Freestyle pilots want a quadcopter flown by video goggles that arrives ready to bind. They add only a battery and straps. They loop it, dive it and crash it, then want to repair it at the field and fly on. We will sell 2,000 a year.

It flies outdoors from 0 to 40 °C, in dust and grass but not rain. It must take the boards, cameras, propellers and batteries that pilots already own, so those interfaces are fixed.

We are a general product maker. We machine and cut metal, wood and plastic sheet, mould, cast and form, print rigid plastics, and assemble electronics. Catalogue suppliers and platers are close by.

| Need | Target or limit |
|---|---|
| Class | 5-inch propellers, 225 mm between diagonal rotors, six-cell pack (22.2 V) |
| Footprint, propellers turning | 340 × 300 mm at most |
| Height without pack | 100 mm at most |
| Mass without pack | 420 g at most |
| Pack | up to 430 g, pressing with 38 N in a full-thrust pull-up |
| Peak pull to carry at each rotor | 18 N |
| Thrust with heaviest pack | at least 6 times the weight |
| Rise of a rotor at 18 N | 1 mm at most |
| Camera view | level to 40° up, set by hand |
| Field repair | a broken rotor support changed without soldering |
| Video and control links | 5.8 GHz at 1.6 W; 915 MHz |
| Factory cost | under 200 US dollars |

Fixed interfaces: boards on a 30.5 mm square with M3 screws; video transmitter on a 20 mm square with M2 screws; camera 19 mm wide with M2 side threads; propellers 5.1 × 3.6 inch with 5 mm bore and 7 mm hub; XT60 battery plug; USB-C for setup.

The designer's answer:

**What the brief loads**

With the 430 g pack and the 395 g craft, the weight is 0.825 × 9.81 = 8.1 N. Six times that is 49 N, or 12 N a rotor. The structure must carry 18 N at each rotor, and the top of the body 38 N from the pack.

**Keeping blades off the body and each other**

1. *Rotors 178 mm apart across and 138 mm fore and aft.* The diagonal is √(178² + 138²) = 225 mm. A square layout would put the shafts 79.6 mm from the centreline. A blade tip, 64.7 mm out, would then pass at 14.9 mm and hit the front standoffs, whose outer sides lie at 19 mm. The wide layout leaves 5.3 mm there, and about 8.5 mm between front and rear propellers.

2. *Four separate arms, not a one-piece frame.* A one-piece frame needs a 5 mm blank of about 220 × 165 mm, and one broken arm scraps it. An arm is 118 mm long and 19 mm wide at the motor, so four blanks take about a quarter of that sheet. One outline serves all four corners.

3. *Arms clamped between a short bottom plate (2 mm) and a long middle plate (2.5 mm).* Each arm has two M3 screws, 8 mm apart. A 5 mm root spacer holds the arms' flanks. With the long plate above the arms, all eight standoffs stand on one level and share one length. With it below, the nose and tail would need longer ones.

4. *A 28 mm bay.* From 0 to 45° of tilt, the camera reaches 13.1 mm below its pivot and its lens 11.3 mm above, 24.4 mm in all. The board stack needs 22.5 mm above the middle plate.

**The frame sheet: price against stiffness**

5. *Carbon-fibre epoxy, routed.* I expect phenolic laminate to be much cheaper, and it would save 14 g, but the rise of the rotors decides against it. The shapes are flat, so routing needs no tooling, and relief holes let square tabs seat in routed slots. The arms are cut along the fibres. Carbon dust harms the lungs and sharp edges cut insulation, so we rout under suction and sand the edges beside the leads. The sheet also conducts, so a chafed lead could short the pack through the frame.

   At the outer screw hole, an arm has 12 − 3.2 = 8.8 mm of width. Full thrust gives 18 × 83.2 / (8.8 × 5² / 6) = 41 MPa, against roughly 500 MPa for the sheet along its fibres. Stiffness sets the choice: with 77.5 mm free and a mean width of 11.5 mm, phenolic at 7 GPa would let the rotor rise 18 × 77.5³ / (3 × 7,000 × 120) = 3.3 mm, which misses the limit. Carbon-fibre epoxy at 50 GPa gives 18 × 77.5³ / (3 × 50,000 × 120) = 0.5 mm.

**Turning 40 A into 17 N**

6. *Direct drive by outrunner motors.* At 1,900 rpm/V, a motor gives 60 / (2π × 1,900) = 0.005 N m/A: 0.12 N m at its rated 24 A and 0.22 N m at 45 A. I estimate that the propeller needs 0.2 N m at 32,000 rpm for 17 N. A gearbox would add mass and a part to break, for torque that isn't needed.

7. *Turned metal parts, bought stators and magnets.* A complete bought motor would also work. I turn the base, bell top, flux ring and shaft ourselves, expecting a saving over 8,000 motors a year. Winding and magnet making are specialist work. Base and bell top are 7075-T6 aluminium. The flux ring is mild steel, because it carries the magnetic field. The shaft is hardened 420 stainless steel.

8. *A bell that comes off with one screw.* The shaft slides in two 684 bearings. An M2 screw below squeezes a rubber washer from 1.0 to 0.8 mm, which presses with an estimated 25 N. That exceeds the 18 N pull, so the bell stays down while the rubber is fresh. Rubber relaxes under load and heat, so the preload left after ageing has to be measured; if it falls below 18 N, the washer must be stiffer. A key reaches the screw through a 6.5 mm hole in the arm.

**Power, heat and radio in a narrow body**

9. *Two boards on one 30.5 mm pattern.* The speed controller lies below, near the motor and battery leads. The flight controller sits above it on soft grommets. Its USB-C socket opens to the left, midway between the standoffs and above the motor leads. We assemble both. Silicone caps insulate the two press nuts under the battery joints.

10. *The video transmitter in the rear bay under a milled heat sink.* It draws 9 × 0.8 = 7.2 W and radiates 1.6 W, which leaves 5.6 W of heat. The 0.8 mm gap pad passes this with a rise of 5.6 × 0.0008 / (6 × 0.009 × 0.014) = 6 K. The sink's own rise above 40 °C air comes on top and is still to be worked out, both in the propellers' wash and on the ground, where the transmitter may have to lower its power. The receiver sits on top, on 1 mm of foam.

11. *Both antennas in one flexible tail mount.* A rigid bracket would pass every crash to the stems. Moulded polyurethane bends, and grips them without screws. Carbon fibre shields radio, so both antennas stand behind the plates.

**Leads**

- Three 20 AWG leads run along each arm under a polycarbonate cover, then round the standoff to the side pads.
- Two 12 AWG battery leads leave through the slot in the top plate's tail.
- On the flight controller, the transmitter's 9 V socket has five ways and the receiver's 5 V socket four, so their plugs can't be swapped.

**Making**

- Routed: three body plates, arms, root spacer, camera plates.
- Turned: standoffs, shafts, flux rings. Turned, then milled: motor bases and bell tops. Milled from block: heat sink.
- Moulded: tail mount and battery pad. Cut from profile: wire covers.
- Bought: propellers, bearings, stators, magnets, camera, transmitter, receiver, antennas, plugs, USB-C socket, capacitor and fasteners. Propellers wear out, so a standard size serves the pilot.

**Assembly**

1. Fit press nuts and stack screws to the middle plate. Add spacer, arms and bottom plate from below, then the standoffs.
2. Press bell top, shaft and flux ring together, glue in the magnets and balance. Join each bell to its base and screw the motors on.
3. Tape on the wire covers.
4. Fit transmitter, heat sink, receiver, tail mount and antennas.
5. Fit the speed controller, solder its leads, and add the flight controller and harnesses. Check with a meter that neither the red battery lead nor a motor lead is shorted to the frame.
6. Drop in the camera between its plates. Close the top plate and stick on the pad. Load the flight controller's settings by USB-C, and check that the motors stop when a test radio is switched off. Propellers go on last.

**Service.** To change an arm, unscrew the motor, peel off the cover, take out the arm's two root screws, loosen the spacer's screws and slide the arm out. The leads stay soldered.

**Check against the brief**

| Target | Verdict |
|---|---|
| Class | met: 225 mm, 22.2 V |
| Footprint | met: 307 × 267 mm |
| Height | met: 90 mm at the video antenna |
| Mass | not yet shown: 395 g leaves 25 g below 420 g, but both boards are drawn bare, so their components have to be added up |
| Pack, 38 N | to be tested on the top plate; the straps pass round it, with 28 − 22.5 = 5.5 mm free above the board stack |
| 18 N at each rotor | to be tested on the clamped root and the bell's 25 N preload; the arm itself holds at 41 MPa |
| Thrust | to be tested; estimate 4 × 17 / 8.1 = 8.4 times the weight in bursts, but under 6 times once the current is cut back to 60 A. Open: the buyer must say whether bursts are enough, since holding 6 times takes a stronger plug than the fixed XT60 |
| Rotor rise of 1 mm | to be tested with the clamped root; the arm itself rises 0.5 mm, which leaves as much again for the root |
| Camera | met: 0 to 45° |
| Field repair | met: no soldering |
| Radio links | range to be tested |
| 0 to 40 °C, dust and grass | to be tested |
| Fixed interfaces | met: boards 30.5 mm, M3; transmitter 20 mm, M2; camera 19 mm, M2; propellers 5.1 × 3.6 inch, 5 mm bore, 7 mm hub; XT60; USB-C |
| Cost | not costed; served by one arm, one standoff and bought propellers, and to be worked out with carbon-fibre sheet |

**Trade-offs I carry**

- The carbon-fibre frame gives up phenolic's lower price. With about 40 g at its end, an arm rings near √(38,700 / 0.04) / (2π) = 157 Hz, which the rotors pass at 9,400 rpm, close to the hover with a light pack. Balanced bells and soft grommets lessen the shaking, and the flight controller filters that tone out of its gyroscope's signal. Whether this is enough has to be tested. If it isn't, arms and root spacer must grow from 5 to 6 mm, which lifts the tone to about 206 Hz, or 12,400 rpm. A push of about 220 N breaks an arm, so a hard crash still can.
- Four motors at rated torque draw 96 A and bursts reach 180 A, while the plug bears 60 A for long. The speed controller needs the propellers' wash, and full power is for seconds only. The speed controller measures the pack current, and the flight controller cuts it back to 60 A before the plug overheats; a test has to set the delay. A rotor takes 0.2 × 3,350 = 670 W at 17 N, so six times the weight needs at least 4 × 670 × (12 / 17)^1.5 / 22.2 = 72 A and lasts only until the cut.
- There is no fuse or switch. The radio disarms the motors, and pulling the plug isolates them. Neither helps when the link is lost in flight, so the flight controller stops all four motors by itself after one second without a signal.
- The motors' 0.2 mm air gap leaves little room for a bent shaft or grit. If a rotor rubs in the dust and crash tests, the flux ring's bore must be widened.

The current limit and the stop on a lost link are settings, which the model that follows can't show. The limit's delay, the rise of the rotors and the ringing of the arms must be tested before release.

design.py (build123d, millimetres) builds the pieces and their assembly, and ends with product, the parts list, where each made piece names the folder of its shop programs. Its other words: bodies: what moves as one, the first standing still; joins: how the copies of a body hold; joints: a tree, each at 0 in the pose drawn; holds_by: the pair that keeps a setting, or hand, or load; stops: copies that meet at the end of a range; cables: drawn only; order: each copy with the way it comes from, and how far; show: about six seconds of the product at work; carries: the load of its use; yearly: how many are made in a year; spec: the ratings, loads, sizes and flows of such a product; drives: what moves each axis; tools: tool points with their payload; balances: it walks, flies, swims or balances. Part 1 of 2:

FILE: design.py
"""5-inch freestyle FPV quadcopter, 225 mm, 6S. The nose points to -y; the craft's left side is +x."""
import math

from build123d import *


# ---- Layers of the frame, from the floor up
HEAD_H = 1.65  # the craft lands on its M3 button heads
BOTTOM_T, ARM_T, MIDDLE_T, TOP_T, SIDE_T = 2, 5, 2.5, 2, 2
POST_H = 28
Z_BOTTOM = HEAD_H
Z_ARM = Z_BOTTOM + BOTTOM_T
Z_MIDDLE = Z_ARM + ARM_T
Z_DECK = Z_MIDDLE + MIDDLE_T
Z_TOP = Z_DECK + POST_H
Z_PAD = Z_TOP + TOP_T

# ---- Plan
MOTOR_X, MOTOR_Y = 89, 69
POST_X, NOSE_POST_Y, ARM_POST_Y = 16, -67, 29
TAIL_POST_X, TAIL_POST_Y = 11.5, 86.5
ARM_ANGLE = math.degrees(math.atan2(MOTOR_Y - ARM_POST_Y, MOTOR_X - POST_X))
ARM_REACH = math.hypot(MOTOR_Y - ARM_POST_Y, MOTOR_X - POST_X)  # shaft to standoff screw
ROOT_PITCH = 8  # between an arm's two screws
STACK = 30.5  # standard square pattern of flight stacks
VTX_PITCH, VTX_Y = 20, 55.5  # standard square pattern of small video transmitters
M2_CLEAR, M3_CLEAR, PRESS_NUT_HOLE, ACCESS_D = 2.2, 3.2, 4.2, 7
CORNERS = [(1, -1), (-1, -1), (-1, 1), (1, 1)]  # front left, front right, rear right, rear left

# ---- Plate outlines: (x, y, corner radius) down the left side, from nose to tail
TOP_EDGE = [(7.5, -66, 7), (7.5, -76.5, 1.2), (13, -76.5, 3), (19.5, -71.5, 5), (19.5, -42, 40), (20.5, -25, 12), (19.5, -14, 30), (19.5, 18, 30),
            (20.5, 34, 30), (20, 64, 40), (15.5, 91.5, 4.5), (6, 91.5, 3), (5, 72, 4.8)]
MIDDLE_EDGE = [(3.5, -81, 3), (6.5, -83.5, 2), (14, -83.5, 2), (20, -72, 6), (20, -40, 30), (21, -30, 30), (21, 62, 40), (15.5, 91.5, 4.5), (8, 91.5, 3), (5, 85, 3)]
BOTTOM_EDGE = [(8, -35, 4), (11, -37.5, 3), (20.5, -37.5, 2), (22, -30, 8), (22, 30, 8), (20.5, 37.5, 2), (11, 37.5, 3), (8, 35, 4)]
NOSE_WINDOW = [(1.5, -62, 1.2), (7, -51, 1.5)]
STACK_WINDOW = [(2, -10, 2), (7, -4, 2), (7, 4, 2), (2, 10, 2)]
VTX_WINDOW = [(2, 44, 2), (5.5, 49, 2), (5.5, 62, 2), (2, 67, 2)]
TAB_Y, TAB_W, TAB_PLAY, RELIEF_D = -64, 4, 0.05, 1.2
FOOT_TAB_Y = (-75, TAB_Y)

# ---- Arm: (along, across, corner radius) from the shaft
ARM_EDGE = [(-96, 3, 1.5), (-92, 6, 1.5), (-78, 6, 30), (-15, 5.5, 14), (-5, 9.5, 6), (7.5, 9.5, 4), (22, 3.5, 4)]  # root
MOTOR_PCD, SHAFT_ROOM_D = 16, 6.5  # standard foot of 22 and 23 mm motors
TIP_HOLE_AT, TIP_HOLE_D = 14.5, 5
SPACER_END, SPACER_WAIST, SPACER_PLAY = (6, 34), (5, 10), 0.05
JAW_FROM, JAW_TO, JAW_W = -95, -86, 2.5  # the spacer's jaws, along the arm

# ---- Camera and its plates: (y, z, corner radius)
CAMERA_W, CAMERA_FRONT, CAMERA_BACK = 19, 2, 9  # micro camera standard: 19 mm wide, M2 side threads, M12 lens
PIVOT_Y, PIVOT_Z, CAMERA_TILT, TILT_MAX = -76.5, 26.5, 35, 45
LENS_D, LENS_OUT, GLASS_D = 14.5, 9.5, 9
SIDE_X = (CAMERA_W + SIDE_T) / 2
SIDE_TOP = Z_TOP + 0.04  # the camera plates stand proud of the standoffs, so that the nose screws clamp them
SIDE_EDGE = [(-81.5, Z_DECK, 1), (-89.5, 25.5, 4), (-80, 42.5, 3), (-76.8, 42.5, 0.8), (-76.8, SIDE_TOP, 0), (-55.5, SIDE_TOP, 1), (-60, 25.5, 8), (-55.5, Z_DECK, 1)]
PIVOT_SLOT, ARC_R, ARC_SPAN, SPARE_HOLE, SIDE_RELIEF_D = 12, 6.5, (45, 45), (-74, 18.5), 1.6
CAMERA_THREAD, CAMERA_THREADS = 4, [(a * CAMERA_W / 2, 0, z) for a in (1, -1) for z in (0, ARC_R)]  # the upper pair, behind the arc slots
PIVOT_NECK = 1.8  # the pivot hole breaks into the slot, and the neck between them locates the screw

# ---- Standoff
POST_D, POST_WAIST_D, POST_END, POST_THREAD = 6, 5, 7, 7.5

# ---- Battery pad and wire covers
PAD_EDGE = [(10.5, -23.5, 1.5), (19.5, -12.5, 2), (19.5, 16, 3), (12, ARM_POST_Y + 0.5, 2.5), (19.5, 39, 2), (19.5, 53, 2), (2, 61.5, 2)]
PAD_T, GRIP_PITCH, GRIP_DEPTH = 2, 1.5, 0.3
COVER_L, COVER_W, COVER_H, COVER_WALL, COVER_LIP, COVER_AT = 50, 8.6, 4.8, 1, 0.6, -49.5
LEAD_D, LEAD_PITCH = 1.8, 1.9  # 20 AWG silicone wire
SLEEVE_L, SLEEVE_AT = 6, -16

# ---- Motor, with z from the arm's top face
BEARING_BORE, BEARING_D, BEARING_W = 4, 9, 4  # 684
BEARING_Z = (1.3, 8.8)
BEARING_SEAT_D, JOURNAL_D = BEARING_D - 0.012, BEARING_BORE - 0.006  # outer rings pressed (N7); the shaft slides (g5), so that the washer preloads both bearings and the bell comes off
FOOT_D, FOOT_H, FOOT_LIFT, BASE_HUB_D = 5, 3.5, 1.3, 13
NECK_D, TUBE_D, TUBE_TOP, SHOULDER_D = 12, 10.96, 12.8, 8
STATOR_D, STATOR_H, STATOR_BORE, STATOR_Z, TEETH = 23, 6.5, 11, 7, 12
YOKE_D, TOOTH_W, SHOE_T, SLOT_GAP = 13.8, 1.9, 1, 1.4
COIL_W, COIL_END, COIL_FROM, COIL_TO, COIL_TURNS = 3.6, 1.3, 7.2, 10.2, 3
AIR_GAP, MAGNET_T, MAGNET_H, MAGNET_W, POLES = 0.2, 1.6, 7, 4.5, 14
MAGNET_POCKET, LIP_H, GLUE_LINE = MAGNET_W + 0.1, 1, 0.02  # lips under the bell's rim space the magnets
PASTE_H, PASTE_SPAN = 0.5, 18
RING_D, RING_Z, RING_TOP, RING_EDGE, RING_TAPER = 29, 6.2, 16.6, 0.2, (0.6, 1.2)
LEAD_IN = 0.3
RING_BORE = STATOR_D + 2 * (AIR_GAP + MAGNET_T)
RIM_Z, RIM_TOP, RIM_BORE, RIM_PRESS, WINDOW_D = 13.8, 16.3, 25, 0.07, 24.8
RIM_SEAT_D, RIM_EDGE, LIP_D = 27.4, 0.15, RING_BORE - 0.1  # the rim is pressed down to a shoulder in the flux ring
SEAT_Z, SEAT_D, WEB_Z, BOSS_D, BOSS_Z = 18, 11, 15.4, 8, RIM_Z
SPOKES, SPOKE_ROOT, SPOKE_TIP, WINDOW_R = 6, 5, 3.2, 0.9
SLIT = [(5.7, 1.5, 1.1), (11.6, 0.82, 0.8)]  # parts each pair of spokes
SHAFT_Z, SHAFT_TOP, SHAFT_D, SHAFT_PRESS, COLLAR_D = 0.2, 31.7, 5, 0.03, 5.2  # M5 propeller shaft; the collar is the largest abutment of a shielded 684
SHAFT_FLANGE_D, SHAFT_FLANGE_Z = 7, 13.1  # bears the nut's pull under the bell
SHAFT_THREAD_Z, SHAFT_HOLLOW_D, SHAFT_HOLLOW, SHAFT_TAP = 24, 2, 16, 6
# A steel shim keeps the rubber washer 0.3 off the bearing's shield. Squeezed by a fifth, the washer presses with about 25 N, more than the thrust
SHIM_D, SHIM_T, BEARING_SHIM_T, RUBBER_FREE = 5.6, 0.5, 0.3, 1
RUBBER_T = BEARING_Z[0] - BEARING_SHIM_T - SHAFT_Z
RUBBER_D = math.sqrt(BEARING_BORE ** 2 + (COLLAR_D ** 2 - BEARING_BORE ** 2) * RUBBER_FREE / RUBBER_T)  # as it bulges
NUT_H, NUT_AF, NUT_FLANGE_D = 6.6, 8, 11

# ---- Propeller, the standard 5.1 x 3.6 inch size for an M5 shaft: radius, leading edge (y, z), trailing edge (y, z), thickness
HUB_D, HUB_H, HUB_BORE, BLADES = 13.5, 7, 5.05, 3
POCKET_R, POCKET_W, POCKET_DEPTH, POCKET_SPAN = 4.6, 1.5, 4.5, 75
BLADE_TAIL, BLADE_CAMBER = 0.25, 0.04  # thickness of the trailing edge; camber as a share of the chord
AEROFOIL = {0: 0, 0.02: 0.39, 0.08: 0.72, 0.3: 1, 0.6: 0.76, 0.85: 0.34, 1: 0}  # NACA four-digit, from the round nose back; share of the chord: share of the thickness
BLADE = [(4.5, 3.4, 5.2, -3.2, 1.5, 2.6), (9, 5.4, 6, -4, 0.9, 2.2), (15, 7, 6.3, -5.6, 0.7, 1.8), (24, 7.9, 6.4, -7, 0.8, 1.5), (35, 7.7, 6.2, -6.1, 1.6, 1.25),
         (46, 6.6, 5.5, -4, 2.2, 1), (55, 5, 4.6, -3, 2.5, 0.75), (61, 3.4, 3.9, -2.5, 2.6, 0.6), (64.7, 1.4, 3.3, -2.2, 2.6, 0.45)]
SPIN = [1, -1, 1, -1]  # 1: anticlockwise from above
PROP_ANGLE, BELL_ANGLE = [98, 78, 93, 88], [43, 7, 50, 15]

# ---- Board stack
BOARD_T, BOARD_HOLE = 1.6, 4
NUT_M3_H, LOCK_NUT_H = 2.4, 4
GROMMET_D, GROMMET_SHORT, GROMMET_LONG = 6, 2.1, 4.2  # flanges as the lock nuts squeeze them, by about 15%
Z_ESC = Z_DECK + NUT_M3_H + GROMMET_SHORT
Z_FC = Z_ESC + BOARD_T + 2 * GROMMET_LONG
Z_STACK_NUT = Z_FC + BOARD_T + GROMMET_SHORT
PRESS_NUT_D, PRESS_NUT_H = 6.3, 1.5
NUT_CAP_DEPTH, NUT_CAP_WALL = 2.6, 0.5  # rubber caps cover the two nuts and screw tips under the battery joints
ESC_EDGE = [(13, -22, 2), (18, -20, 2), (20.5, -16, 1.5), (20.5, 16, 1.5), (18, 20.5, 2), (13, 20.5, 1.5), (11.5, 24, 1.5)]
FC_W, FC_R = 37, 3
USB_W, USB_H, USB_L, USB_OUT = 8.94, 3.2, 7.3, 0.5  # USB-C socket, at the middle of the flight controller's left edge
CAMERA_SOCKET_X, VTX_SOCKET_X, RX_SOCKET_X, SPARE_SOCKET_Y, SOCKET_IN = 3, -7, 7, 9, 3.2
VTX_SOCKET_PINS = 5  # one way stays empty, so that this 9 V socket and the receiver's 5 V one take different plugs
SH_PITCH, SH_HEAD, SH_TONGUE, SH_Z, SH_OUT = 1, (2, 2.6), (1.7, 1.3), 1.45, 2.8  # JST SH plugs: depth and height, and their place on a socket
PHASE_X, PHASE_Y, PHASE_HOLE = 18.6, (2.1, 6.2, 10.3), 1.2
BATTERY_X, BATTERY_Y, BATTERY_HOLE, BATTERY_LEAD_D = 7.8, 20.6, 3.6, 4.4  # 12 AWG silicone wire
CAP_D, CAP_L, CAP_PITCH, CAP_Y, CAP_HOLE, CAP_WIRE, CAP_LEAN, CAP_LEG = 10, 20, 5, 22, 1, 0.8, 22, (1.6, 5)

# ---- Video transmitter and receiver
SINK_W, SINK_L, SINK_CORNER, SINK_LEDGE, SINK_H, SINK_BACK_W, SINK_BEVEL = 27, 33, 2, 4.4, 6.4, 15, 1
VTX_W, VTX_L, VTX_T, VTX_R, VTX_PLAY, VTX_SPACER = 24.6, 30.6, 1, 3, 0.2, 1.5
CHANNEL_W, CHANNEL_H, BAY, BAY_H = 10, 4.2, (23, 15), 2.8
AMPLIFIER, AMPLIFIER_H = (9, 14), 3.4  # a 1 mm gap pad is squeezed by a fifth on it: 1.1 K/W, or 6 K at 5.6 W
FIN_PITCH, FIN_GAP, FIN_DEPTH, FIN_COUNT = 3.5, 2, 0.8, 8
VENT_D, VENT_Y, NOTCH_Y, NOTCH_W, NOTCH_H = 1.5, (6.5, 13.5), 4, 3, 1.8
Z_VTX = Z_DECK + VTX_SPACER
MMCX_D, MMCX_Z = 2.4, 2.6
RX_SIZE, RX_AT = (11, 18, 3.5), (2, 58.5)
RX_TAPE = (8, 12, 1)  # foam keeps the receiver off the hot fins
Z_RX = Z_VTX + SINK_H + RX_TAPE[2]

# ---- Tail mount, of flexible polyurethane, from the top of the rear standoffs: (y, z)
TAIL_SLEEVE_D, TAIL_SLEEVE_H, TAIL_W, TAIL_HOLLOW_W, TAIL_BEVEL = 9.2, 12, 24, 14.4, 2.8
TAIL_DRAFT = 1  # it is moulded, since the shop prints no flexible plastic
SHUT_OFF_DRAFT = 3  # under the sleeves, where the mould's halves shut on each other
SLEEVE_BORE = POST_D - 0.4  # stretched by 7%, each sleeve holds about 50 N
TAIL_BACK = [(0, 0), (4.5, 0), (18.5, -8), (22, -14), (26.5, -27)]
TAIL_BELLY = [(21, -27), (15.5, -17), (12.5, -13.5), (8.5, -TAIL_SLEEVE_H), (0, -TAIL_SLEEVE_H)]
TAIL_HOLLOW = [(-6, -3.3), (3.7, -3.5), (16, -10.5), (19, -15.5), (23.5, -28), (23.5, -36), (-6, -36)]
MAST_AT, MAST_LEAN, MAST_BLOCK, MAST_OFFSET = (16.5, 4.3), 30, (10, 9.5, 11), -1
STEM_D, STEM_BELOW, STEM_L, DOME_D, DOME_H, COAX_D = 3.6, 14, 34.5, 15, 16, 1.8
MAST_BORE, MAST_SLIT = STEM_D - 0.3, COAX_D + 0.2  # the bore grips the stem; the slit runs right through to the front, for its lead
CLIP_AT, CLIP_D, CLIP_L, CLIP_LEAN, CLIP_COLLAR = (24, -28.5), 7.6, 33, 30, (9.5, 4, 11.5)  # collar: diameter, length, place
TEE_D, TEE_L, TEE_SPAN, TEE_WIRE_D, FEED_D, FEED_L = 4.5, 39, 141, 1.7, 3.4, 12
CLIP_BORE, CLIP_MOUTH, CLIP_FLARE = TEE_D - 0.2, 3.8, 15  # the lips flare, as a lead-in
CHEEKS_W, CHEEK_GAP = 7.5, FEED_D + 0.9  # two cheeks beside the feed keep the T antenna from sliding; their gap narrows to 0.1 of play
CHEEK = [(13.5, -30.3), (13.5, -26.5), (24, -25), (24, -28), (20, -30.5)]

# ---- Battery plug: XT60, pins 7.2 mm apart
PLUG_AT, PLUG_TURN = (-7, 100.5, 59.5), (-28, -11, 12)
PLUG_W, PLUG_T, PLUG_H, PLUG_PINS, BOOT_H = 15.8, 8.2, 13.5, 7.2, 10.5

UP = (Align.CENTER, Align.CENTER, Align.MIN)
DOWN = (Align.CENTER, Align.CENTER, Align.MAX)


def pair(x, y):
    return [(x, y), (-x, y)]


def square(pitch, y=0):
    return [(a * pitch / 2, y + b * pitch / 2) for a, b in CORNERS]


def polar(r, degrees):
    return r * math.cos(math.radians(degrees)), r * math.sin(math.radians(degrees))


def on_arm(along, across=0, corner=(1, 1)):
    """The place in plan of a point given along and across an arm."""
    c, s = polar(1, ARM_ANGLE)
    return corner[0] * (MOTOR_X + along * c - across * s), corner[1] * (MOTOR_Y + along * s + across * c)


def rounded(corners):
    """A face through (x, y, radius) corners."""
    if sum(a[0] * b[1] - b[0] * a[1] for a, b in zip(corners, corners[1:] + corners[:1])) < 0:
        corners = corners[::-1]
    face = Face(Wire.make_polygon([c[:2] for c in corners]))
    for x, y, r in corners:
        if r:
            face = face.fillet_2d(r, [face.vertices().sort_by_distance((x, y, 0))[0]])
    return face


def both_sides(half):
    return rounded(half + [(-x, y, r) for x, y, r in reversed(half)])


ARM_POSTS = [(a * POST_X, b * ARM_POST_Y) for a, b in CORNERS]
END_POSTS = pair(POST_X, NOSE_POST_Y) + pair(TAIL_POST_X, TAIL_POST_Y)
POSTS = ARM_POSTS + END_POSTS
SPACER_NUTS = [(0, -ARM_POST_Y), (0, ARM_POST_Y)]
PRESS_NUTS = [on_arm(-ARM_REACH - ROOT_PITCH, 0, c) for c in CORNERS] + SPACER_NUTS
MOTOR_HOLES = [polar(MOTOR_PCD / 2, 45 + 90 * k) for k in range(4)]
PHASE_PADS = [(a * PHASE_X, b * y) for a, b in CORNERS for y in PHASE_Y]
VENTS = [(a * VTX_PITCH / 2, b * y) for a, b in CORNERS for y in VENT_Y]


# ======== Frame
def tab_slots(ys):
    """Middles of the slots for the camera plates' tabs, and the relief holes at their corners."""
    slots = [p for y in ys for p in pair(SIDE_X, y)]
    return slots, [(x + a * (SIDE_T + TAB_PLAY) / 2, y + b * (TAB_W + TAB_PLAY) / 2) for x, y in slots for a, b in CORNERS]


def make_top_plate():
    slots, reliefs = tab_slots([TAB_Y])
    with BuildPart() as plate:
        with BuildSketch():
            add(both_sides(TOP_EDGE))
            with Locations(slots):
                Rectangle(SIDE_T + TAB_PLAY, TAB_W + TAB_PLAY, mode=Mode.SUBTRACT)
        extrude(amount=TOP_T)
        with Locations(reliefs):
            Hole(RELIEF_D / 2)
        with Locations(POSTS):
            Hole(M3_CLEAR / 2)
    return plate.part


def make_middle_plate():
    slots, reliefs = tab_slots(FOOT_TAB_Y)
    with BuildPart() as plate:
        with BuildSketch():
            add(both_sides(MIDDLE_EDGE))
            add([both_sides(w) for w in (NOSE_WINDOW, STACK_WINDOW, VTX_WINDOW)], mode=Mode.SUBTRACT)
            with Locations(slots):
                Rectangle(SIDE_T + TAB_PLAY, TAB_W + TAB_PLAY, mode=Mode.SUBTRACT)
        extrude(amount=MIDDLE_T)
        for places, d in ((reliefs, RELIEF_D), (POSTS + square(STACK), M3_CLEAR), (PRESS_NUTS, PRESS_NUT_HOLE), (square(VTX_PITCH, VTX_Y), M2_CLEAR)):
            with Locations(places):
                Hole(d / 2)
    return plate.part


def make_bottom_plate():
    with BuildPart() as plate:
        with BuildSketch():
            add(both_sides(BOTTOM_EDGE))
        extrude(amount=BOTTOM_T)
        with Locations(ARM_POSTS + PRESS_NUTS):
            Hole(M3_CLEAR / 2)
        with Locations(square(STACK)):
            Hole(ACCESS_D / 2)  # a key reaches the stack screws through these
    return plate.part


def make_arm():
    with BuildPart() as arm:
        with BuildSketch():
            add(rounded(ARM_EDGE + [(u, -v, r) for u, v, r in reversed(ARM_EDGE)]))
        extrude(amount=ARM_T)
        with Locations(MOTOR_HOLES + [(-ARM_REACH, 0), (-ARM_REACH - ROOT_PITCH, 0)]):
            Hole(M3_CLEAR / 2)
        Hole(SHAFT_ROOM_D / 2)
        with Locations((TIP_HOLE_AT, 0)):
            Hole(TIP_HOLE_D / 2)
    return arm.part


def make_root_spacer():
    """Keys the four arm roots against swivelling: a pair of jaws lies along each root's flanks, and the arm slides out between them"""
    (tip, narrow, r), (shoulder, wide, _) = ARM_EDGE[:2]
    play = SPACER_PLAY
    jaw = [(JAW_TO, wide + JAW_W, 0.8), (JAW_TO, wide + play, 0.8), (shoulder - play / 3, wide + play, r + play), (tip - play, narrow + play / 2, r + play)]
    socket = [(JAW_FROM, -wide - JAW_W, 2), *[(u, -v, r) for u, v, r in jaw], *reversed(jaw)]
    quarter = [(*SPACER_WAIST, 3), *[(*on_arm(u, v), r) for u, v, r in socket], (*SPACER_END, 2)]
    with BuildPart() as spacer:
        with BuildSketch():
            add(both_sides([(x, -y, r) for x, y, r in reversed(quarter)] + quarter))
        extrude(amount=ARM_T)
        with Locations(SPACER_NUTS):
            Hole(M3_CLEAR / 2)
    return spacer.part


def side_reliefs():
    """Relief holes at the roots of the camera plate's tabs, and at its horn."""
    roots = [(y + s * (TAB_W + SIDE_RELIEF_D) / 2, z) for y, z in [(TAB_Y, SIDE_TOP)] + [(y, Z_DECK) for y in FOOT_TAB_Y] for s in (1, -1)]
    return [(y - PIVOT_Y, z - PIVOT_Z) for y, z in roots + [(SIDE_EDGE[4][0] + SIDE_RELIEF_D / 2, SIDE_TOP)]]


def make_camera_plate():
    """Lies in XY, with the pivot at the origin and the tail toward +x."""
    with BuildPart() as plate:
        with BuildSketch():
            with Locations((-PIVOT_Y, -PIVOT_Z)):
                add(rounded(SIDE_EDGE))
                with Locations((TAB_Y, Z_TOP), *[(y, Z_DECK) for y in FOOT_TAB_Y]):
                    Rectangle(TAB_W, 2 * TOP_T)
            with Locations(side_reliefs()):
                Circle(SIDE_RELIEF_D / 2, mode=Mode.SUBTRACT)
            with Locations(((PIVOT_SLOT + PIVOT_NECK) / 2, 0)):
                SlotCenterToCenter(PIVOT_SLOT - PIVOT_NECK, M2_CLEAR, mode=Mode.SUBTRACT)
            for x in (0, PIVOT_SLOT - 3):
                with BuildLine(mode=Mode.PRIVATE) as arc:
                    CenterArc((x, 0), ARC_R, *ARC_SPAN)
                SlotArc(arc.wire(), M2_CLEAR, mode=Mode.SUBTRACT)
        extrude(amount=SIDE_T)
        with Locations((0, 0), (SPARE_HOLE[0] - PIVOT_Y, SPARE_HOLE[1] - PIVOT_Z)):
            Hole(M2_CLEAR / 2)
    return plate.part


def turned(profile):
    """The face that is revolved for a profile of (radius, z) corners."""
    return Plane.XZ * Face(Wire.make_polygon(profile))


def make_standoff():
    """Both ends are knurled and tapped M3."""
    end, waist, c = POST_D / 2, POST_WAIST_D / 2, 0.3
    half = [(end - c, 0), (end, c), (end, POST_END), (waist, POST_END + 1)]
    with BuildPart() as post:
        revolve(turned([(0, 0)] + half + [(r, POST_H - z) for r, z in reversed(half)] + [(0, POST_H)]), Axis.Z)
        for face in (Plane.XY, Plane((0, 0, POST_H), z_dir=(0, 0, -1))):
            with Locations(face):
                Cylinder(1.5, POST_THREAD, align=UP, mode=Mode.SUBTRACT)
                Cylinder(1.25, POST_THREAD + 2, align=UP, mode=Mode.SUBTRACT)
    return post.part


def make_battery_pad():
    with BuildPart() as pad:
        extrude(both_sides(PAD_EDGE), amount=PAD_T)
        for turn in (45, -45):  # crossed grooves give the grip texture
            with BuildSketch(Plane.XZ.rotated((0, 0, turn))):
                with Locations((0, PAD_T)), GridLocations(GRIP_PITCH, 0, 2 * int(PAD_EDGE[-1][1] / GRIP_PITCH), 1):
                    Polygon((0, -GRIP_DEPTH), (GRIP_DEPTH + 0.1, 0.1), (-GRIP_DEPTH - 0.1, 0.1), align=None)
            extrude(amount=PAD_EDGE[-1][1], both=True, mode=Mode.SUBTRACT, clean=False)
    return pad.part


def cover_section():
    out, inner = COVER_W / 2, COVER_W / 2 - COVER_WALL
    return both_sides([(out, COVER_H, 1.3), (out, COVER_WALL, 0), (out + COVER_LIP, COVER_WALL, 0.3), (out + COVER_LIP, 0, 0), (inner, 0, 0), (inner, COVER_H - COVER_WALL, 0.4)])


def make_wire_cover():
    with BuildPart() as cover:
        extrude(Plane.YZ * cover_section(), amount=COVER_L / 2, both=True)
    return cover.part


MAST = Pos(0, *MAST_AT) * Rot(-MAST_LEAN, 0, 0)
UNDERSIDE = Pos(0, *TAIL_BELLY[-2]) * Rot(-SHUT_OFF_DRAFT, 0, 0)  # the sleeves' lower ends, drafted to the front
CLIP = Pos(0, *CLIP_AT) * Rot(CLIP_LEAN, 0, 0)  # its mouth opens forward and down


def across(outline, width, narrowing=0):
    """A (y, z) outline as a solid about x = 0; from y = 0 backward it narrows by so many degrees a side."""
    lean = math.tan(math.radians(narrowing))
    with BuildPart() as solid:
        with BuildSketch(Plane.YZ):
            add(rounded([(*p, 0) for p in outline]))
        extrude(amount=width, both=True)
        with BuildSketch():
            Polygon(*[(a * (width / 2 - lean * b * 60), b * 60) for a, b in CORNERS[::-1]], align=None)
        extrude(amount=60, both=True, mode=Mode.INTERSECT)
    return solid.part


def tail_hollow():
    return across(TAIL_HOLLOW, TAIL_HOLLOW_W, TAIL_DRAFT)


def mast_way():
    """The bore for the stem and the slit for its lead."""
    with BuildPart() as way:
        with Locations(MAST):
            Cylinder(MAST_BORE / 2, STEM_BELOW + 3, align=DOWN)
            Box(MAST_SLIT, STEM_BELOW, STEM_BELOW + 3, align=(Align.CENTER, Align.MAX, Align.MAX))
            Cone(MAST_BORE / 2, MAST_BORE / 2 + 0.5, 0.5, align=DOWN)
    return way.part


def clip_way(length=CLIP_L):
    """The bore for the T antenna, and its flared mouth."""
    lip, flare = math.sqrt(CLIP_BORE ** 2 - CLIP_MOUTH ** 2) / 2, math.tan(math.radians(CLIP_FLARE))
    reach = 1.5 * FEED_L
    with BuildPart() as way:
        with BuildSketch(Plane(CLIP * Plane.YZ.location)):
            Circle(CLIP_BORE / 2)
            Polygon((-lip, CLIP_MOUTH / 2), (-CLIP_D / 2, CLIP_MOUTH / 2 + (CLIP_D / 2 - lip) * flare), (-reach, TEE_D / 2 + 0.6),
                    (-reach, -CLIP_MOUTH / 2 - (reach - lip) * flare), (-lip, -CLIP_MOUTH / 2), align=None)
        extrude(amount=length / 2, both=True)
    return way.part


def make_tail_mount():
    body, hollow = across(TAIL_BACK + TAIL_BELLY, TAIL_W, TAIL_DRAFT), tail_hollow()
    cheeks = across(CHEEK, CHEEKS_W, -TAIL_DRAFT) - across(CHEEK, CHEEK_GAP, TAIL_DRAFT)
    feed_notch = across([(CLIP_AT[0] + (a - 1) * FEED_L / 2, CLIP_AT[1] + b * (FEED_D / 2 + 0.1)) for a, b in CORNERS], CHEEK_GAP, TAIL_DRAFT)
    ways = [mast_way(), clip_way(), feed_notch]
    collar_d, collar_l, collar_x = CLIP_COLLAR
    with BuildPart() as mount:
        add(body)
        (y0, z0), (y1, z1) = TAIL_BACK[1:3]
        chamfer([mount.edges().sort_by_distance((x, (y0 + y1) / 2, (z0 + z1) / 2))[0] for x in (TAIL_W / 2, -TAIL_W / 2)], TAIL_BEVEL)
        with Locations(pair(TAIL_POST_X, 0)):
            Cylinder(TAIL_SLEEVE_D / 2, TAIL_SLEEVE_H, align=DOWN)
            Hole(SLEEVE_BORE / 2)
        with Locations(UNDERSIDE):
            Box(2 * TAIL_W, TAIL_W, 1, align=(Align.CENTER, Align.MAX, Align.MAX), mode=Mode.SUBTRACT)
        add(hollow, mode=Mode.SUBTRACT)
        add(cheeks)
        with BuildSketch(Plane(MAST)):
            with Locations((0, MAST_OFFSET)):
                RectangleRounded(*MAST_BLOCK[:2], 1.5)
        extrude(amount=-MAST_BLOCK[2], taper=-2 * TAIL_DRAFT)
        with Locations(CLIP):
            Cylinder(CLIP_D / 2, CLIP_L, rotation=(0, 90, 0))
            with Locations(pair(collar_x, 0)):
                Cylinder(collar_d / 2, collar_l, rotation=(0, 90, 0))
        add(ways, mode=Mode.SUBTRACT)
    return mount.part


# ======== Motor
def base_plan():
    """The four feet and the hub between them."""
    with BuildSketch() as plan:
        Circle(BASE_HUB_D / 2)
        for turn in (45, -45):
            SlotCenterToCenter(MOTOR_PCD, FOOT_D, rotation=turn)
        fillet([v for v in plan.vertices() if abs(math.hypot(v.X, v.Y) - BASE_HUB_D / 2) < 0.01 and abs(v.Y) > 0.01], 1.6)
    return plan.sketch


def make_motor_base():
    seat, land, c = BEARING_SEAT_D / 2, SHOULDER_D / 2, LEAD_IN
    low, high = BEARING_Z[0] + BEARING_W, BEARING_Z[1]
    with BuildPart() as base:
        extrude(base_plan(), amount=FOOT_H)
        with BuildSketch():  # it stands on four round feet
            Circle(MOTOR_PCD)
            with Locations(MOTOR_HOLES):
                Circle(FOOT_D / 2, mode=Mode.SUBTRACT)
        extrude(amount=FOOT_LIFT, mode=Mode.SUBTRACT)
        revolve(turned([(0, FOOT_H), (NECK_D / 2, FOOT_H), (NECK_D / 2, STATOR_Z), (TUBE_D / 2, STATOR_Z), (TUBE_D / 2, TUBE_TOP - c), (TUBE_D / 2 - c, TUBE_TOP), (0, TUBE_TOP)]), Axis.Z)
        revolve(turned([(0, FOOT_LIFT), (seat + c, FOOT_LIFT), (seat, FOOT_LIFT + c), (seat, low), (land, low), (land, high), (seat, high), (seat, TUBE_TOP - c), (seat + c, TUBE_TOP), (0, TUBE_TOP)]), Axis.Z, mode=Mode.SUBTRACT)
        with Locations(MOTOR_HOLES):
            Cylinder(1.5, FOOT_H, align=UP, mode=Mode.SUBTRACT)  # M3
    return base.part


def bell_openings():
    """One window between spoke pairs, and the slit that parts a pair."""
    a = 180 / SPOKES
    inner = Rot(0, 0, -a) * Pos(SEAT_D / 2, SPOKE_ROOT / 2)
    outer = Rot(0, 0, -a) * Pos(math.sqrt((WINDOW_D / 2) ** 2 - (SPOKE_TIP / 2) ** 2), SPOKE_TIP / 2)
    p, q = inner.position, outer.position
    apex = p.X - p.Y * (q.X - p.X) / (q.Y - p.Y)
    with BuildSketch() as window:
        with BuildLine():
            Polyline((q.X, q.Y), (apex, 0), (q.X, -q.Y))
            ThreePointArc((q.X, -q.Y), (WINDOW_D / 2, 0), (q.X, q.Y))
        make_face()
        fillet(window.vertices(), WINDOW_R)
    return window.face().rotate(Axis.Z, a), rounded(SLIT + [(x, -y, r) for x, y, r in reversed(SLIT)])


def make_bell_top():
    rim, bore, c, tip = (RIM_SEAT_D + RIM_PRESS) / 2, SHAFT_D / 2, LEAD_IN, RIM_Z - LIP_H
    with BuildPart() as bell:
        revolve(turned([(bore + c, BOSS_Z), (BOSS_D / 2, BOSS_Z), (BOSS_D / 2, WEB_Z), (RIM_BORE / 2, WEB_Z), (RIM_BORE / 2, tip), (LIP_D / 2, tip), (LIP_D / 2, RIM_Z),
                        (rim - RIM_EDGE, RIM_Z), (rim, RIM_Z + RIM_EDGE), (rim, RIM_TOP), (SEAT_D / 2, SEAT_Z), (bore, SEAT_Z), (bore, BOSS_Z + c)]), Axis.Z)
        with Locations((0, 0, RIM_Z)), PolarLocations(RIM_BORE / 2, POLES):
            Box(2 * MAGNET_T, MAGNET_POCKET, LIP_H, align=DOWN, mode=Mode.SUBTRACT)
        openings = bell_openings()
        with BuildSketch(Plane.XY.offset(RIM_Z)):
            with PolarLocations(0, SPOKES):
                for opening in openings:
                    add(opening)
        extrude(amount=SEAT_Z, mode=Mode.SUBTRACT)
    return bell.part


def make_flux_ring():
    out, bore, seat, c = RING_D / 2, RING_BORE / 2, RIM_SEAT_D / 2, RING_EDGE
    with BuildPart() as ring:
        revolve(turned([(bore + LEAD_IN, RING_Z), (out - RING_TAPER[0], RING_Z), (out, RING_Z + RING_TAPER[1]), (out, RING_TOP - c), (out - c, RING_TOP),
                        (seat + LEAD_IN, RING_TOP), (seat, RING_TOP - LEAD_IN), (seat, RIM_Z), (bore, RIM_Z), (bore, RING_Z + LEAD_IN)]), Axis.Z)
    return ring.part


def make_shaft():
    journal, seat, stud, c = JOURNAL_D / 2, (SHAFT_D + SHAFT_PRESS) / 2, SHAFT_D / 2, LEAD_IN
    with BuildPart() as shaft:
        revolve(turned([(0, SHAFT_Z), (journal - c, SHAFT_Z), (journal, SHAFT_Z + c), (journal, TUBE_TOP), (COLLAR_D / 2, TUBE_TOP), (COLLAR_D / 2, SHAFT_FLANGE_Z),
                        (SHAFT_FLANGE_D / 2, SHAFT_FLANGE_Z), (SHAFT_FLANGE_D / 2, BOSS_Z), (seat, BOSS_Z), (seat, SEAT_Z - c),
                        (stud, SEAT_Z), (stud, SHAFT_TOP - 0.5), (stud - 0.5, SHAFT_TOP), (0, SHAFT_TOP)]), Axis.Z)
        with Locations((0, 0, SHAFT_TOP)):
            Hole(SHAFT_HOLLOW_D / 2, SHAFT_HOLLOW)
        with Locations((0, 0, SHAFT_Z)):
            Cylinder(1, SHAFT_TAP, align=UP, mode=Mode.SUBTRACT)  # M2
            Cylinder(0.8, SHAFT_TAP + 1.5, align=UP, mode=Mode.SUBTRACT)
    return shaft.part


def make_stator_core():
    with BuildPart() as core:
        with BuildSketch(Plane.XY.offset(STATOR_Z)):
            Circle(STATOR_D / 2)
            Circle(STATOR_D / 2 - SHOE_T, mode=Mode.SUBTRACT)
            with PolarLocations(STATOR_D / 2, TEETH, 180 / TEETH):
                Rectangle(4 * SHOE_T, SLOT_GAP, mode=Mode.SUBTRACT)
            Circle(YOKE_D / 2)
            with PolarLocations((YOKE_D + STATOR_D - SHOE_T) / 4, TEETH):
                Rectangle((STATOR_D - YOKE_D) / 2, TOOTH_W)
            Circle(STATOR_BORE / 2, mode=Mode.SUBTRACT)
        extrude(amount=STATOR_H)
    return core.part


def make_winding():
    turn = (COIL_TO - COIL_FROM) / COIL_TURNS
    with BuildPart() as coil:
        for k in range(COIL_TURNS):
            with BuildPart():
                with BuildSketch(Plane.YZ.offset(COIL_FROM + k * turn)):
                    RectangleRounded(COIL_W, STATOR_H + 2 * COIL_END, 1.6)
                layer = extrude(amount=turn)
                chamfer(layer.edges().group_by(Axis.X)[0] + layer.edges().group_by(Axis.X)[-1], 0.3)
        Box(STATOR_D, TOOTH_W, STATOR_H, mode=Mode.SUBTRACT)
    with BuildPart() as winding:
        with Locations((0, 0, STATOR_Z + STATOR_H / 2)), PolarLocations(0, TEETH):
            add(coil.part)
        with BuildSketch(Plane.XY.offset(STATOR_Z - COIL_END - 0.2)):  # the links from coil to coil
            Circle(COIL_FROM + 1.4 * turn)
            Circle(COIL_FROM + 0.6 * turn, mode=Mode.SUBTRACT)
        extrude(amount=0.8)
    return winding.part


def make_magnet():
    with BuildPart() as magnet:
        with BuildSketch(Plane.XY.offset(RIM_Z)):
            Circle(RING_BORE / 2 - GLUE_LINE)
            Circle(STATOR_D / 2 + AIR_GAP, mode=Mode.SUBTRACT)
            Rectangle(RING_BORE, MAGNET_W, align=(Align.MIN, Align.CENTER), mode=Mode.INTERSECT)
        extrude(amount=-MAGNET_H)
    return magnet.part


def make_balancing_paste():
    """A dab in the corner between a magnet's end and the flux ring"""
    inner, outer, end = STATOR_D / 2 + 2 * AIR_GAP, RING_BORE / 2, RIM_Z - MAGNET_H
    with BuildPart() as paste:
        revolve(Rot(0, 0, -PASTE_SPAN / 2) * turned([(inner, end), (outer, end), (outer, end - PASTE_H), (inner + PASTE_H, end - PASTE_H)]), Axis.Z, PASTE_SPAN)
    return paste.part


def make_ring(bore, outside, height):
    with BuildPart() as ring:
        Cylinder(outside / 2, height, align=UP)
        Hole(bore / 2)
    return ring.part


def make_strip(width, length, thick):
    with BuildPart() as strip:
        Box(width, length, thick, align=UP)
    return strip.part


def make_lead_sleeve():
    with BuildPart() as sleeve:
        with BuildSketch(Plane.YZ):
            with Locations((0, LEAD_D)):
                SlotCenterToCenter(2 * LEAD_PITCH, 2 * LEAD_D)
                SlotCenterToCenter(2 * LEAD_PITCH, 2 * LEAD_D - 1, mode=Mode.SUBTRACT)
        extrude(amount=SLEEVE_L / 2, both=True)
    return sleeve.part


# ======== Propeller
def camber_line(row, t, hand):
    """The point of a blade section's middle line at t, from 0 at the trailing to 1 at the leading edge."""
    x, lead_y, lead_z, trail_y, trail_z, _ = row
    return Vector(x, hand * (trail_y + t * (lead_y - trail_y)), trail_z + t * (lead_z - trail_z) + 4 * BLADE_CAMBER * (lead_y - trail_y) * t * (1 - t))


def blade_section(row, hand):
    """From the trailing edge over the back, round the nose, and along the face."""
    places = [(s, 1) for s in reversed(AEROFOIL)] + [(s, -1) for s in AEROFOIL if s]
    points = [camber_line(row, 1 - s, hand) + (0, 0, side * (BLADE_TAIL * s + AEROFOIL[s] * (row[5] - BLADE_TAIL * s)) / 2) for s, side in places]
    return Face(Wire([Edge.make_spline(points, parameters=[-side * math.sqrt(s) for s, side in places]), Edge.make_line(points[-1], points[0])]))


def make_propeller(hand):
    with BuildPart() as blade:
        loft([blade_section(row, hand) for row in BLADE])
    with BuildPart() as prop:
        Cylinder(HUB_D / 2, HUB_H, align=UP)
        with PolarLocations(0, BLADES):
            add(blade.part)
        Hole(HUB_BORE / 2)
        inner, outer, draft = POCKET_R - POCKET_W / 2, POCKET_R + POCKET_W / 2, 0.1
        pocket = revolve(turned([(inner, 0), (outer, 0), (outer - draft, POCKET_DEPTH), (inner + draft, POCKET_DEPTH)]), Axis.Z, POCKET_SPAN, mode=Mode.PRIVATE)
        with PolarLocations(0, BLADES, (360 / BLADES - POCKET_SPAN) / 2):
            add(pocket, mode=Mode.SUBTRACT)
    return prop.part


def make_propeller_ccw():
    return make_propeller(1)


def make_propeller_cw():
    return make_propeller(-1)


def make_prop_nut():
    with BuildPart() as nut:
        revolve(turned([(0, 0), (NUT_FLANGE_D / 2, 0), (NUT_FLANGE_D / 2, 0.8), (NUT_AF / 2, 1.7), (NUT_AF / 2, NUT_H), (0, NUT_H)]), Axis.Z)
        fillet(nut.edges().group_by(Axis.Z)[-1], 0.8)
        with BuildSketch():
            RegularPolygon(NUT_AF / 2 + 0.01, 6, major_radius=False)
        extrude(amount=4.4)
        Hole(SHAFT_D / 2)
    return nut.part


# ======== Electronics
def make_speed_controller():
    with BuildPart() as board:
        extrude(both_sides(ESC_EDGE), amount=BOARD_T)
        for places, d in ((square(STACK), BOARD_HOLE), (PHASE_PADS, PHASE_HOLE), (pair(BATTERY_X, BATTERY_Y), BATTERY_HOLE), (pair(CAP_PITCH / 2, CAP_Y), CAP_HOLE)):
            with Locations(places):
                Hole(d / 2)
    return board.part


def make_flight_controller():
    with BuildPart() as board:
        with BuildSketch():
            RectangleRounded(FC_W, FC_W, FC_R)
        extrude(amount=BOARD_T)
        with Locations(square(STACK)):
            Hole(BOARD_HOLE / 2)
    return board.part


def make_usb_socket():
    """USB-C; it lies on z = 0, with its mouth toward +x."""
    with BuildPart() as socket:
        with BuildSketch(Plane.YZ):
            with Locations((0, USB_H / 2)):
                RectangleRounded(USB_W, USB_H, 1.2)
        extrude(amount=-USB_L)
        with BuildSketch(Plane.YZ):
            with Locations((0, USB_H / 2)):
                RectangleRounded(USB_W - 0.6, USB_H - 0.6, 1)
                RectangleRounded(6.7, 0.7, 0.2, mode=Mode.SUBTRACT)  # the tongue
        extrude(amount=1.1 - USB_L, mode=Mode.SUBTRACT)
    return socket.part


def make_grommet():
    """The board's underside lies on z = 0, over the short flange."""
    out, neck, top = GROMMET_D / 2, BOARD_HOLE / 2, BOARD_T + GROMMET_LONG
    with BuildPart() as grommet:
        revolve(turned([(1.5, -GROMMET_SHORT), (out, -GROMMET_SHORT), (out, 0), (neck, 0), (neck, BOARD_T), (out, BOARD_T), (out, top), (1.5, top)]), Axis.Z)
        fillet(grommet.edges().filter_by(GeomType.CIRCLE).group_by(SortBy.RADIUS)[-1], 0.5)
    return grommet.part


def make_capacitor():
    """Its legs stand in the board, whose top face is z = 0; the can leans back between the battery leads"""
    rise, run = CAP_LEG
    can = Pos(0, 0, rise) * Rot(CAP_LEAN - 90, 0, 0)
    with BuildPart() as capacitor:
        with Locations(can * Pos(0, 0, run)):
            Cylinder(CAP_D / 2, CAP_L, align=UP)
        fillet(capacitor.edges().filter_by(GeomType.CIRCLE), 0.7)
        for x in (CAP_PITCH / 2, -CAP_PITCH / 2):
            with BuildLine():
                path = FilletPolyline((x, 0, -BOARD_T - 0.5), (x, 0, rise), (can * Pos(x, 0, run + 1)).position, radius=1)
            with BuildSketch(Plane((x, 0, -BOARD_T - 0.5))):
                Circle(CAP_WIRE / 2)
            sweep()
    return capacitor.part


def sink_plan():
    with BuildSketch() as plan:
        Rectangle(SINK_W, SINK_L)
        chamfer(plan.vertices(), SINK_CORNER)
    return plan.sketch


def make_heat_sink():
    with BuildPart() as sink:
        extrude(sink_plan(), amount=SINK_LEDGE)
        with BuildSketch(Plane.XZ):
            with Locations(pair(SINK_W / 2, SINK_LEDGE)):
                RegularPolygon(SINK_BEVEL, 4)
        extrude(amount=SINK_L / 2, both=True, mode=Mode.SUBTRACT)
        Box(SINK_BACK_W, SINK_L, SINK_H, align=UP)
        with Locations((0, 0, SINK_H)), GridLocations(0, FIN_PITCH, 1, FIN_COUNT):
            Box(SINK_W, FIN_GAP, FIN_DEPTH, align=DOWN, mode=Mode.SUBTRACT)
        with BuildSketch():
            RectangleRounded(VTX_W + 2 * VTX_PLAY, VTX_L + 2 * VTX_PLAY, VTX_R)
        extrude(amount=VTX_T, mode=Mode.SUBTRACT)
        with BuildSketch():
            RectangleRounded(*BAY, 2)
        extrude(amount=BAY_H, mode=Mode.SUBTRACT)
        Box(CHANNEL_W, SINK_L, CHANNEL_H, align=UP, mode=Mode.SUBTRACT)
        with Locations((0, NOTCH_Y), (0, -NOTCH_Y)):
            Box(SINK_W, NOTCH_W, NOTCH_H, align=UP, mode=Mode.SUBTRACT)
        with Locations(square(VTX_PITCH)):
            Hole(1)  # M2
        with Locations(VENTS):
            Hole(VENT_D / 2)
    return sink.part


def make_transmitter():
    """Board with its shielded amplifier, a harness socket and an MMCX socket."""
    with BuildPart() as board:
        with BuildSketch():
            RectangleRounded(VTX_W, VTX_L, VTX_R)
        extrude(amount=VTX_T)
        with Locations(square(VTX_PITCH)):
            Hole(M2_CLEAR / 2)
        Box(*AMPLIFIER, AMPLIFIER_H, align=UP)
        with Locations((0, 1 - VTX_L / 2, VTX_T)):
            Box(CHANNEL_W - 2, 2 * SH_OUT, 2 * SH_Z, align=UP)
        with Locations((0, 1 - VTX_L / 2 - SH_OUT, VTX_T + SH_Z)):
            Box(4 * SH_PITCH + 0.26, 2 * SH_TONGUE[0], SH_TONGUE[1], mode=Mode.SUBTRACT)
        with Locations((0, VTX_L / 2, VTX_T)):
            Box(3.6, 6, 2.95, align=UP)
        with Locations((0, VTX_L / 2 + 3, MMCX_Z - 0.1)):
            Cylinder(MMCX_D / 2, 6, rotation=(90, 0, 0), mode=Mode.SUBTRACT)
    return board.part


def make_antenna_plug():
    """Right-angle MMCX plug; its pin points to -y."""
    with BuildPart() as plug:
        Box(3.6, 3.6, 3.6, align=(Align.CENTER, Align.MIN, Align.CENTER))
        Cylinder(MMCX_D / 2, 5.6, rotation=(90, 0, 0))
        with Locations((0, 1.8, 0)):
            Cylinder(1.3, 4.5, align=UP)
    return plug.part


def make_signal_plug(pins):
    """JST SH; its tongue points to +y."""
    with BuildPart() as plug:
        Box(pins * SH_PITCH + 1.8, *SH_HEAD, align=(Align.CENTER, Align.MAX, Align.CENTER))
        with Locations((0, -SH_HEAD[0], 0)), GridLocations(SH_PITCH, 0, pins, 1):
            Box(0.8, 1, 1.2, mode=Mode.SUBTRACT)
        Box(pins * SH_PITCH + 0.3, *SH_TONGUE, align=(Align.CENTER, Align.MIN, Align.CENTER))
        chamfer(plug.edges().group_by(Axis.Y)[-1], 0.2)
    return plug.part


def make_receiver():
    with BuildPart() as receiver:
        Box(*RX_SIZE, align=UP)
        fillet(receiver.edges().filter_by(Axis.Y), 1.2)
    return receiver.part


def make_camera():
    """Looks toward -y; the pivot is the x axis."""
    with BuildPart() as camera:
        with BuildSketch(Plane.XZ.offset(CAMERA_FRONT)):
            RectangleRounded(CAMERA_W, CAMERA_W, 2)
        extrude(amount=-CAMERA_FRONT - CAMERA_BACK)
        chamfer(camera.edges().group_by(Axis.Y)[0], 0.8)
        with BuildSketch(Plane.XY):
            Polygon((0, 0), (0, 1 - LENS_OUT), (GLASS_D / 2, 1 - LENS_OUT), (GLASS_D / 2, -LENS_OUT), (LENS_D / 2 - 0.8, -LENS_OUT), (LENS_D / 2, 0.8 - LENS_OUT), (LENS_D / 2, 4 - LENS_OUT),
                    (6, 4.5 - LENS_OUT), (6, 0), align=None)
        revolve(axis=Axis.Y)
        with Locations((0, CAMERA_BACK, -4)):
            Box(7, 3, 3)
        with Locations(CAMERA_THREADS):
            Cylinder(1, 2 * CAMERA_THREAD, rotation=(0, 90, 0), mode=Mode.SUBTRACT)  # M2
    return camera.part

def make_camera_lens():
    with BuildPart() as lens:
        with BuildSketch():
            with BuildLine():
                Polyline((GLASS_D / 2, 0.2 - LENS_OUT), (GLASS_D / 2, 1 - LENS_OUT), (0, 1 - LENS_OUT), (0, -0.6 - LENS_OUT))
                TangentArc((0, -0.6 - LENS_OUT), (GLASS_D / 2, 0.2 - LENS_OUT), tangent=(1, 0))
            make_face()
        revolve(axis=Axis.Y)
    return lens.part


def make_video_antenna():
    with BuildPart() as antenna:
        revolve(turned([(0, -STEM_BELOW), (STEM_D / 2, -STEM_BELOW), (STEM_D / 2, STEM_L - 3.5), (3, STEM_L - 3.5), (3, STEM_L + 1), (5, STEM_L + 1), (5, STEM_L + DOME_H - 2), (0, STEM_L + DOME_H - 2)]), Axis.Z)
    return antenna.part


def make_antenna_dome():
    with BuildPart() as dome:
        with Locations((0, 0, STEM_L)):
            Cylinder(DOME_D / 2, DOME_H, align=UP)
        fillet(dome.edges().filter_by(GeomType.CIRCLE), 3)
        with Locations((0, 0, STEM_L)):
            Cylinder(3, 1, align=UP, mode=Mode.SUBTRACT)
        with Locations((0, 0, STEM_L + 1)):
            Cylinder(5.5, DOME_H - 2.5, align=UP, mode=Mode.SUBTRACT)
    return dome.part


def make_receiver_antenna():
    """A dipole along x, with its feed toward -y."""
    with BuildPart() as antenna:
        with Locations(pair(TEE_SPAN / 2 - 5, 0)):
            Cylinder(1.6, 10, rotation=(0, 90, 0))
        Cylinder(TEE_D / 2, TEE_L, rotation=(0, 90, 0))
        fillet(antenna.edges().filter_by(GeomType.CIRCLE), 1)
        Cylinder(TEE_WIRE_D / 2, TEE_SPAN - 10, rotation=(0, 90, 0))
        with Locations((0, -FEED_L / 2, 0)):
            Cylinder(FEED_D / 2, FEED_L, rotation=(90, 0, 0))
    return antenna.part


def plug_plan(w, t):
    """The keyed XT60 outline: one end has its corners cut."""
    return rounded([(w / 2, -t / 2, 0.6), (w / 2, t / 2, 0.6), (2.5 - w / 2, t / 2, 0.6), (-w / 2, t / 2 - 2.5, 0.6), (-w / 2, 2.5 - t / 2, 0.6), (2.5 - w / 2, -t / 2, 0.6)])


def make_battery_plug():
    with BuildPart() as plug:
        extrude(Pos(0, 0, BOOT_H) * plug_plan(PLUG_W, PLUG_T), amount=PLUG_H)
        extrude(Pos(0, 0, BOOT_H + PLUG_H) * plug_plan(PLUG_W - 2, PLUG_T - 2), amount=-8, mode=Mode.SUBTRACT)
        with Locations((0, 0, BOOT_H)), Locations(pair(PLUG_PINS / 2, 0)):
            Cylinder(1.75, PLUG_H - 1, align=UP)
    return plug.part


def make_plug_boot():
    with BuildPart() as boot:
        with BuildSketch():
            RectangleRounded(PLUG_W - 2.4, PLUG_T - 1, 2.5)
        with BuildSketch(Plane.XY.offset(BOOT_H - 1)):
            RectangleRounded(PLUG_W - 0.6, PLUG_T, 1.5)
        loft()
        extrude(Pos(0, 0, BOOT_H - 1) * plug_plan(PLUG_W + 0.6, PLUG_T + 0.6), amount=1)
        with Locations((0, 0, 2), (0, 0, 4.5), (0, 0, 7)), Locations((0, PLUG_T / 2), (0, -PLUG_T / 2)):
            Box(8, 1.4, 0.6, mode=Mode.SUBTRACT)
        with BuildSketch():
            SlotCenterToCenter(BATTERY_LEAD_D + 0.6, BATTERY_LEAD_D + 0.4)
        extrude(amount=BOOT_H, mode=Mode.SUBTRACT)
    return boot.part


# ======== Standard parts
def make_button_screw(d, length):
    """ISO 7380."""
    head, high, key = {2: (3.5, 1.3, 1.3), 3: (5.7, HEAD_H, 2)}[d]
    with BuildPart() as screw:
        with BuildSketch(Plane.XZ):
            with BuildLine():
                Polyline((key * 0.7, high), (0, high), (0, -length), (d / 2 - 0.3, -length), (d / 2, 0.3 - length), (d / 2, 0), (head / 2, 0), (head / 2, 0.25))
                RadiusArc((head / 2, 0.25), (key * 0.7, high), -head / 2)
            make_face()
        revolve()
        with BuildSketch(Plane.XY.offset(high)):
            RegularPolygon(key / 2, 6, major_radius=False)
        extrude(amount=-0.65 * high, mode=Mode.SUBTRACT)
    return screw.part


def make_hex_nut():
    """ISO 4032 M3."""
    with BuildPart() as nut:
        with BuildSketch():
            RegularPolygon(2.75, 6, major_radius=False)
        extrude(amount=NUT_M3_H)
        revolve(turned([(1.5, 0), (2.75, 0), (3.2, 0.3), (3.2, NUT_M3_H - 0.3), (2.75, NUT_M3_H), (1.5, NUT_M3_H)]), Axis.Z, mode=Mode.INTERSECT)
    return nut.part


def make_lock_nut():
    """ISO 10511 M3."""
    with BuildPart() as nut:
        add(make_hex_nut())
        revolve(turned([(1.5, NUT_M3_H), (2.6, NUT_M3_H), (2.6, LOCK_NUT_H - 0.4), (2.2, LOCK_NUT_H), (1.5, LOCK_NUT_H)]), Axis.Z)
    return nut.part


def make_set_screw():
    """ISO 4026 M2x5."""
    with BuildPart() as screw:
        Cylinder(1, 5, align=DOWN)
        chamfer(screw.edges().group_by(Axis.Z)[0], 0.25)
        with BuildSketch():
            RegularPolygon(0.45, 6, major_radius=False)
        extrude(amount=-1.9, mode=Mode.SUBTRACT)
    return screw.part


def make_press_nut():
    with BuildPart() as nut:
        revolve(turned([(1.5, -0.9), (PRESS_NUT_HOLE / 2, -0.9), (PRESS_NUT_HOLE / 2, 0), (PRESS_NUT_D / 2, 0), (PRESS_NUT_D / 2, PRESS_NUT_H), (1.5, PRESS_NUT_H)]), Axis.Z)
    return nut.part


def make_nut_cap():
    with BuildPart() as cap:
        Cylinder(PRESS_NUT_D / 2 + NUT_CAP_WALL, NUT_CAP_DEPTH + NUT_CAP_WALL, align=UP)
        fillet(cap.edges().sort_by(Axis.Z)[-1], NUT_CAP_WALL)
        Cylinder(PRESS_NUT_D / 2 - 0.04, NUT_CAP_DEPTH, align=UP, mode=Mode.SUBTRACT)  # as it is stretched over the nut
    return cap.part


# ======== Places
FLIP = Rot(180, 0, 0)
MOTORS = [Pos(a * MOTOR_X, b * MOTOR_Y, Z_MIDDLE) * Rot(0, 0, b * ARM_ANGLE if a > 0 else 180 - b * ARM_ANGLE) for a, b in CORNERS]
BELLS = [Pos(m.position) * Rot(0, 0, turn) for m, turn in zip(MOTORS, BELL_ANGLE)]
PROPS = [Pos(m.position) * Pos(0, 0, SEAT_Z) * Rot(0, 0, turn) for m, turn in zip(MOTORS, PROP_ANGLE)]
CAMERA = Pos(0, PIVOT_Y, PIVOT_Z) * Rot(-CAMERA_TILT, 0, 0)
TAIL = Pos(0, TAIL_POST_Y, Z_TOP)
TEE = TAIL * Pos(0, *CLIP_AT)
VTX = Pos(0, VTX_Y, Z_VTX)
MMCX = VTX * Pos(0, VTX_L / 2 + 3, MMCX_Z - 0.1)
FC_MOUTH, Z_ON_FC = FC_W / 2 - SOCKET_IN + SH_OUT, Z_FC + BOARD_T + SH_Z
STACK_PLUGS = [Pos(0, ESC_EDGE[0][1] + SOCKET_IN - SH_OUT, Z_ESC + BOARD_T + SH_Z), Pos(0, -FC_MOUTH, Z_FC - SH_Z)]
CAMERA_PLUG = Pos(CAMERA_SOCKET_X, -FC_MOUTH, Z_ON_FC)
VTX_PLUG, RX_PLUG = (Pos(x, FC_MOUTH, Z_ON_FC) * Rot(0, 0, 180) for x in (VTX_SOCKET_X, RX_SOCKET_X))
TAIL_PLUGS = [RX_PLUG, VTX * Pos(0, 1 - VTX_L / 2 - SH_OUT, VTX_T + SH_Z)]
PLUG = Pos(*PLUG_AT) * Rot(*PLUG_TURN)
USB = Pos(FC_W / 2 + USB_OUT, 0, Z_FC + BOARD_T)

if __name__ == "__main__":
    arm, camera_plate, standoff, cover = make_arm(), make_camera_plate(), make_standoff(), make_wire_cover()
    base, core, winding, sleeve = make_motor_base(), make_stator_core(), make_winding(), make_lead_sleeve()
    bell, flux_ring, shaft, magnet, paste = make_bell_top(), make_flux_ring(), make_shaft(), make_magnet(), make_balancing_paste()
    inner_ring, outer_ring = make_ring(BEARING_BORE, 5.6, BEARING_W), make_ring(5.8, BEARING_D, BEARING_W)
    rubber_washer, shim, bearing_shim = make_ring(BEARING_BORE, RUBBER_D, RUBBER_T), make_ring(M2_CLEAR, SHIM_D, SHIM_T), make_ring(BEARING_BORE, COLLAR_D, BEARING_SHIM_T)
    prop_ccw, prop_cw, prop_nut = make_propeller_ccw(), make_propeller_cw(), make_prop_nut()
    m3x8, m3x12, m3x14, m3x25, m2x5, m2x8 = (make_button_screw(*size) for size in ((3, 8), (3, 12), (3, 14), (3, 25), (2, 5), (2, 8)))
    hex_nut, press_nut, grommet, vtx_spacer = make_hex_nut(), make_press_nut(), make_grommet(), make_ring(M2_CLEAR, 4, VTX_SPACER)
    lock_nut, set_screw, nut_cap = make_lock_nut(), make_set_screw(), make_nut_cap()
    plug_3, plug_4, plug_8 = (make_signal_plug(pins) for pins in (3, 4, 8))

    assembly = Compound(children=[
        Pos(0, 0, Z_MIDDLE) * make_middle_plate(),  # Middle plate-1
        Pos(0, 0, Z_BOTTOM) * make_bottom_plate(),  # Bottom plate-1
        Pos(0, 0, Z_TOP) * make_top_plate(),  # Top plate-1
        Pos(0, 0, Z_ARM) * make_root_spacer(),  # Root spacer-1
        *[m * Pos(0, 0, -ARM_T) * arm for m in MOTORS],  # Arm
        *[Pos(x - SIDE_T / 2, PIVOT_Y, PIVOT_Z) * Plane.YZ.location * camera_plate for x in (SIDE_X, -SIDE_X)],  # Camera plate
        *[Pos(*p, Z_DECK) * standoff for p in POSTS],  # Standoff
        *[Pos(*p, Z_DECK) * press_nut for p in PRESS_NUTS],  # Press nut
        *[Pos(*p, Z_BOTTOM) * FLIP * m3x12 for p in PRESS_NUTS],  # Root screw
        *[Pos(*p, Z_BOTTOM) * FLIP * m3x14 for p in ARM_POSTS],  # Arm screw
        *[Pos(*p, Z_MIDDLE) * FLIP * m3x8 for p in END_POSTS],  # End screw
        *[Pos(*p, Z_PAD) * m3x8 for p in POSTS],  # Top screw
        Pos(0, 0, Z_PAD) * make_battery_pad(),  # Battery pad-1
        *[m * Pos(COVER_AT, 0) * cover for m in MOTORS],  # Wire cover
        *[m * Pos(SLEEVE_AT, 0) * sleeve for m in MOTORS],  # Lead sleeve
        *[m * base for m in MOTORS],  # Motor base
        *[m * Pos(*p, -ARM_T) * FLIP * m3x8 for m in MOTORS for p in MOTOR_HOLES],  # Motor screw
        *[m * core for m in MOTORS],  # Stator core
        *[m * winding for m in MOTORS],  # Winding
        *[m * Pos(0, 0, z) * outer_ring for m in MOTORS for z in BEARING_Z],  # Bearing outer ring
        *[m * Pos(0, 0, z) * inner_ring for m in MOTORS for z in BEARING_Z],  # Bearing inner ring
        *[b * shaft for b in BELLS],  # Shaft
        *[b * bell for b in BELLS],  # Bell top
        *[b * flux_ring for b in BELLS],  # Flux ring
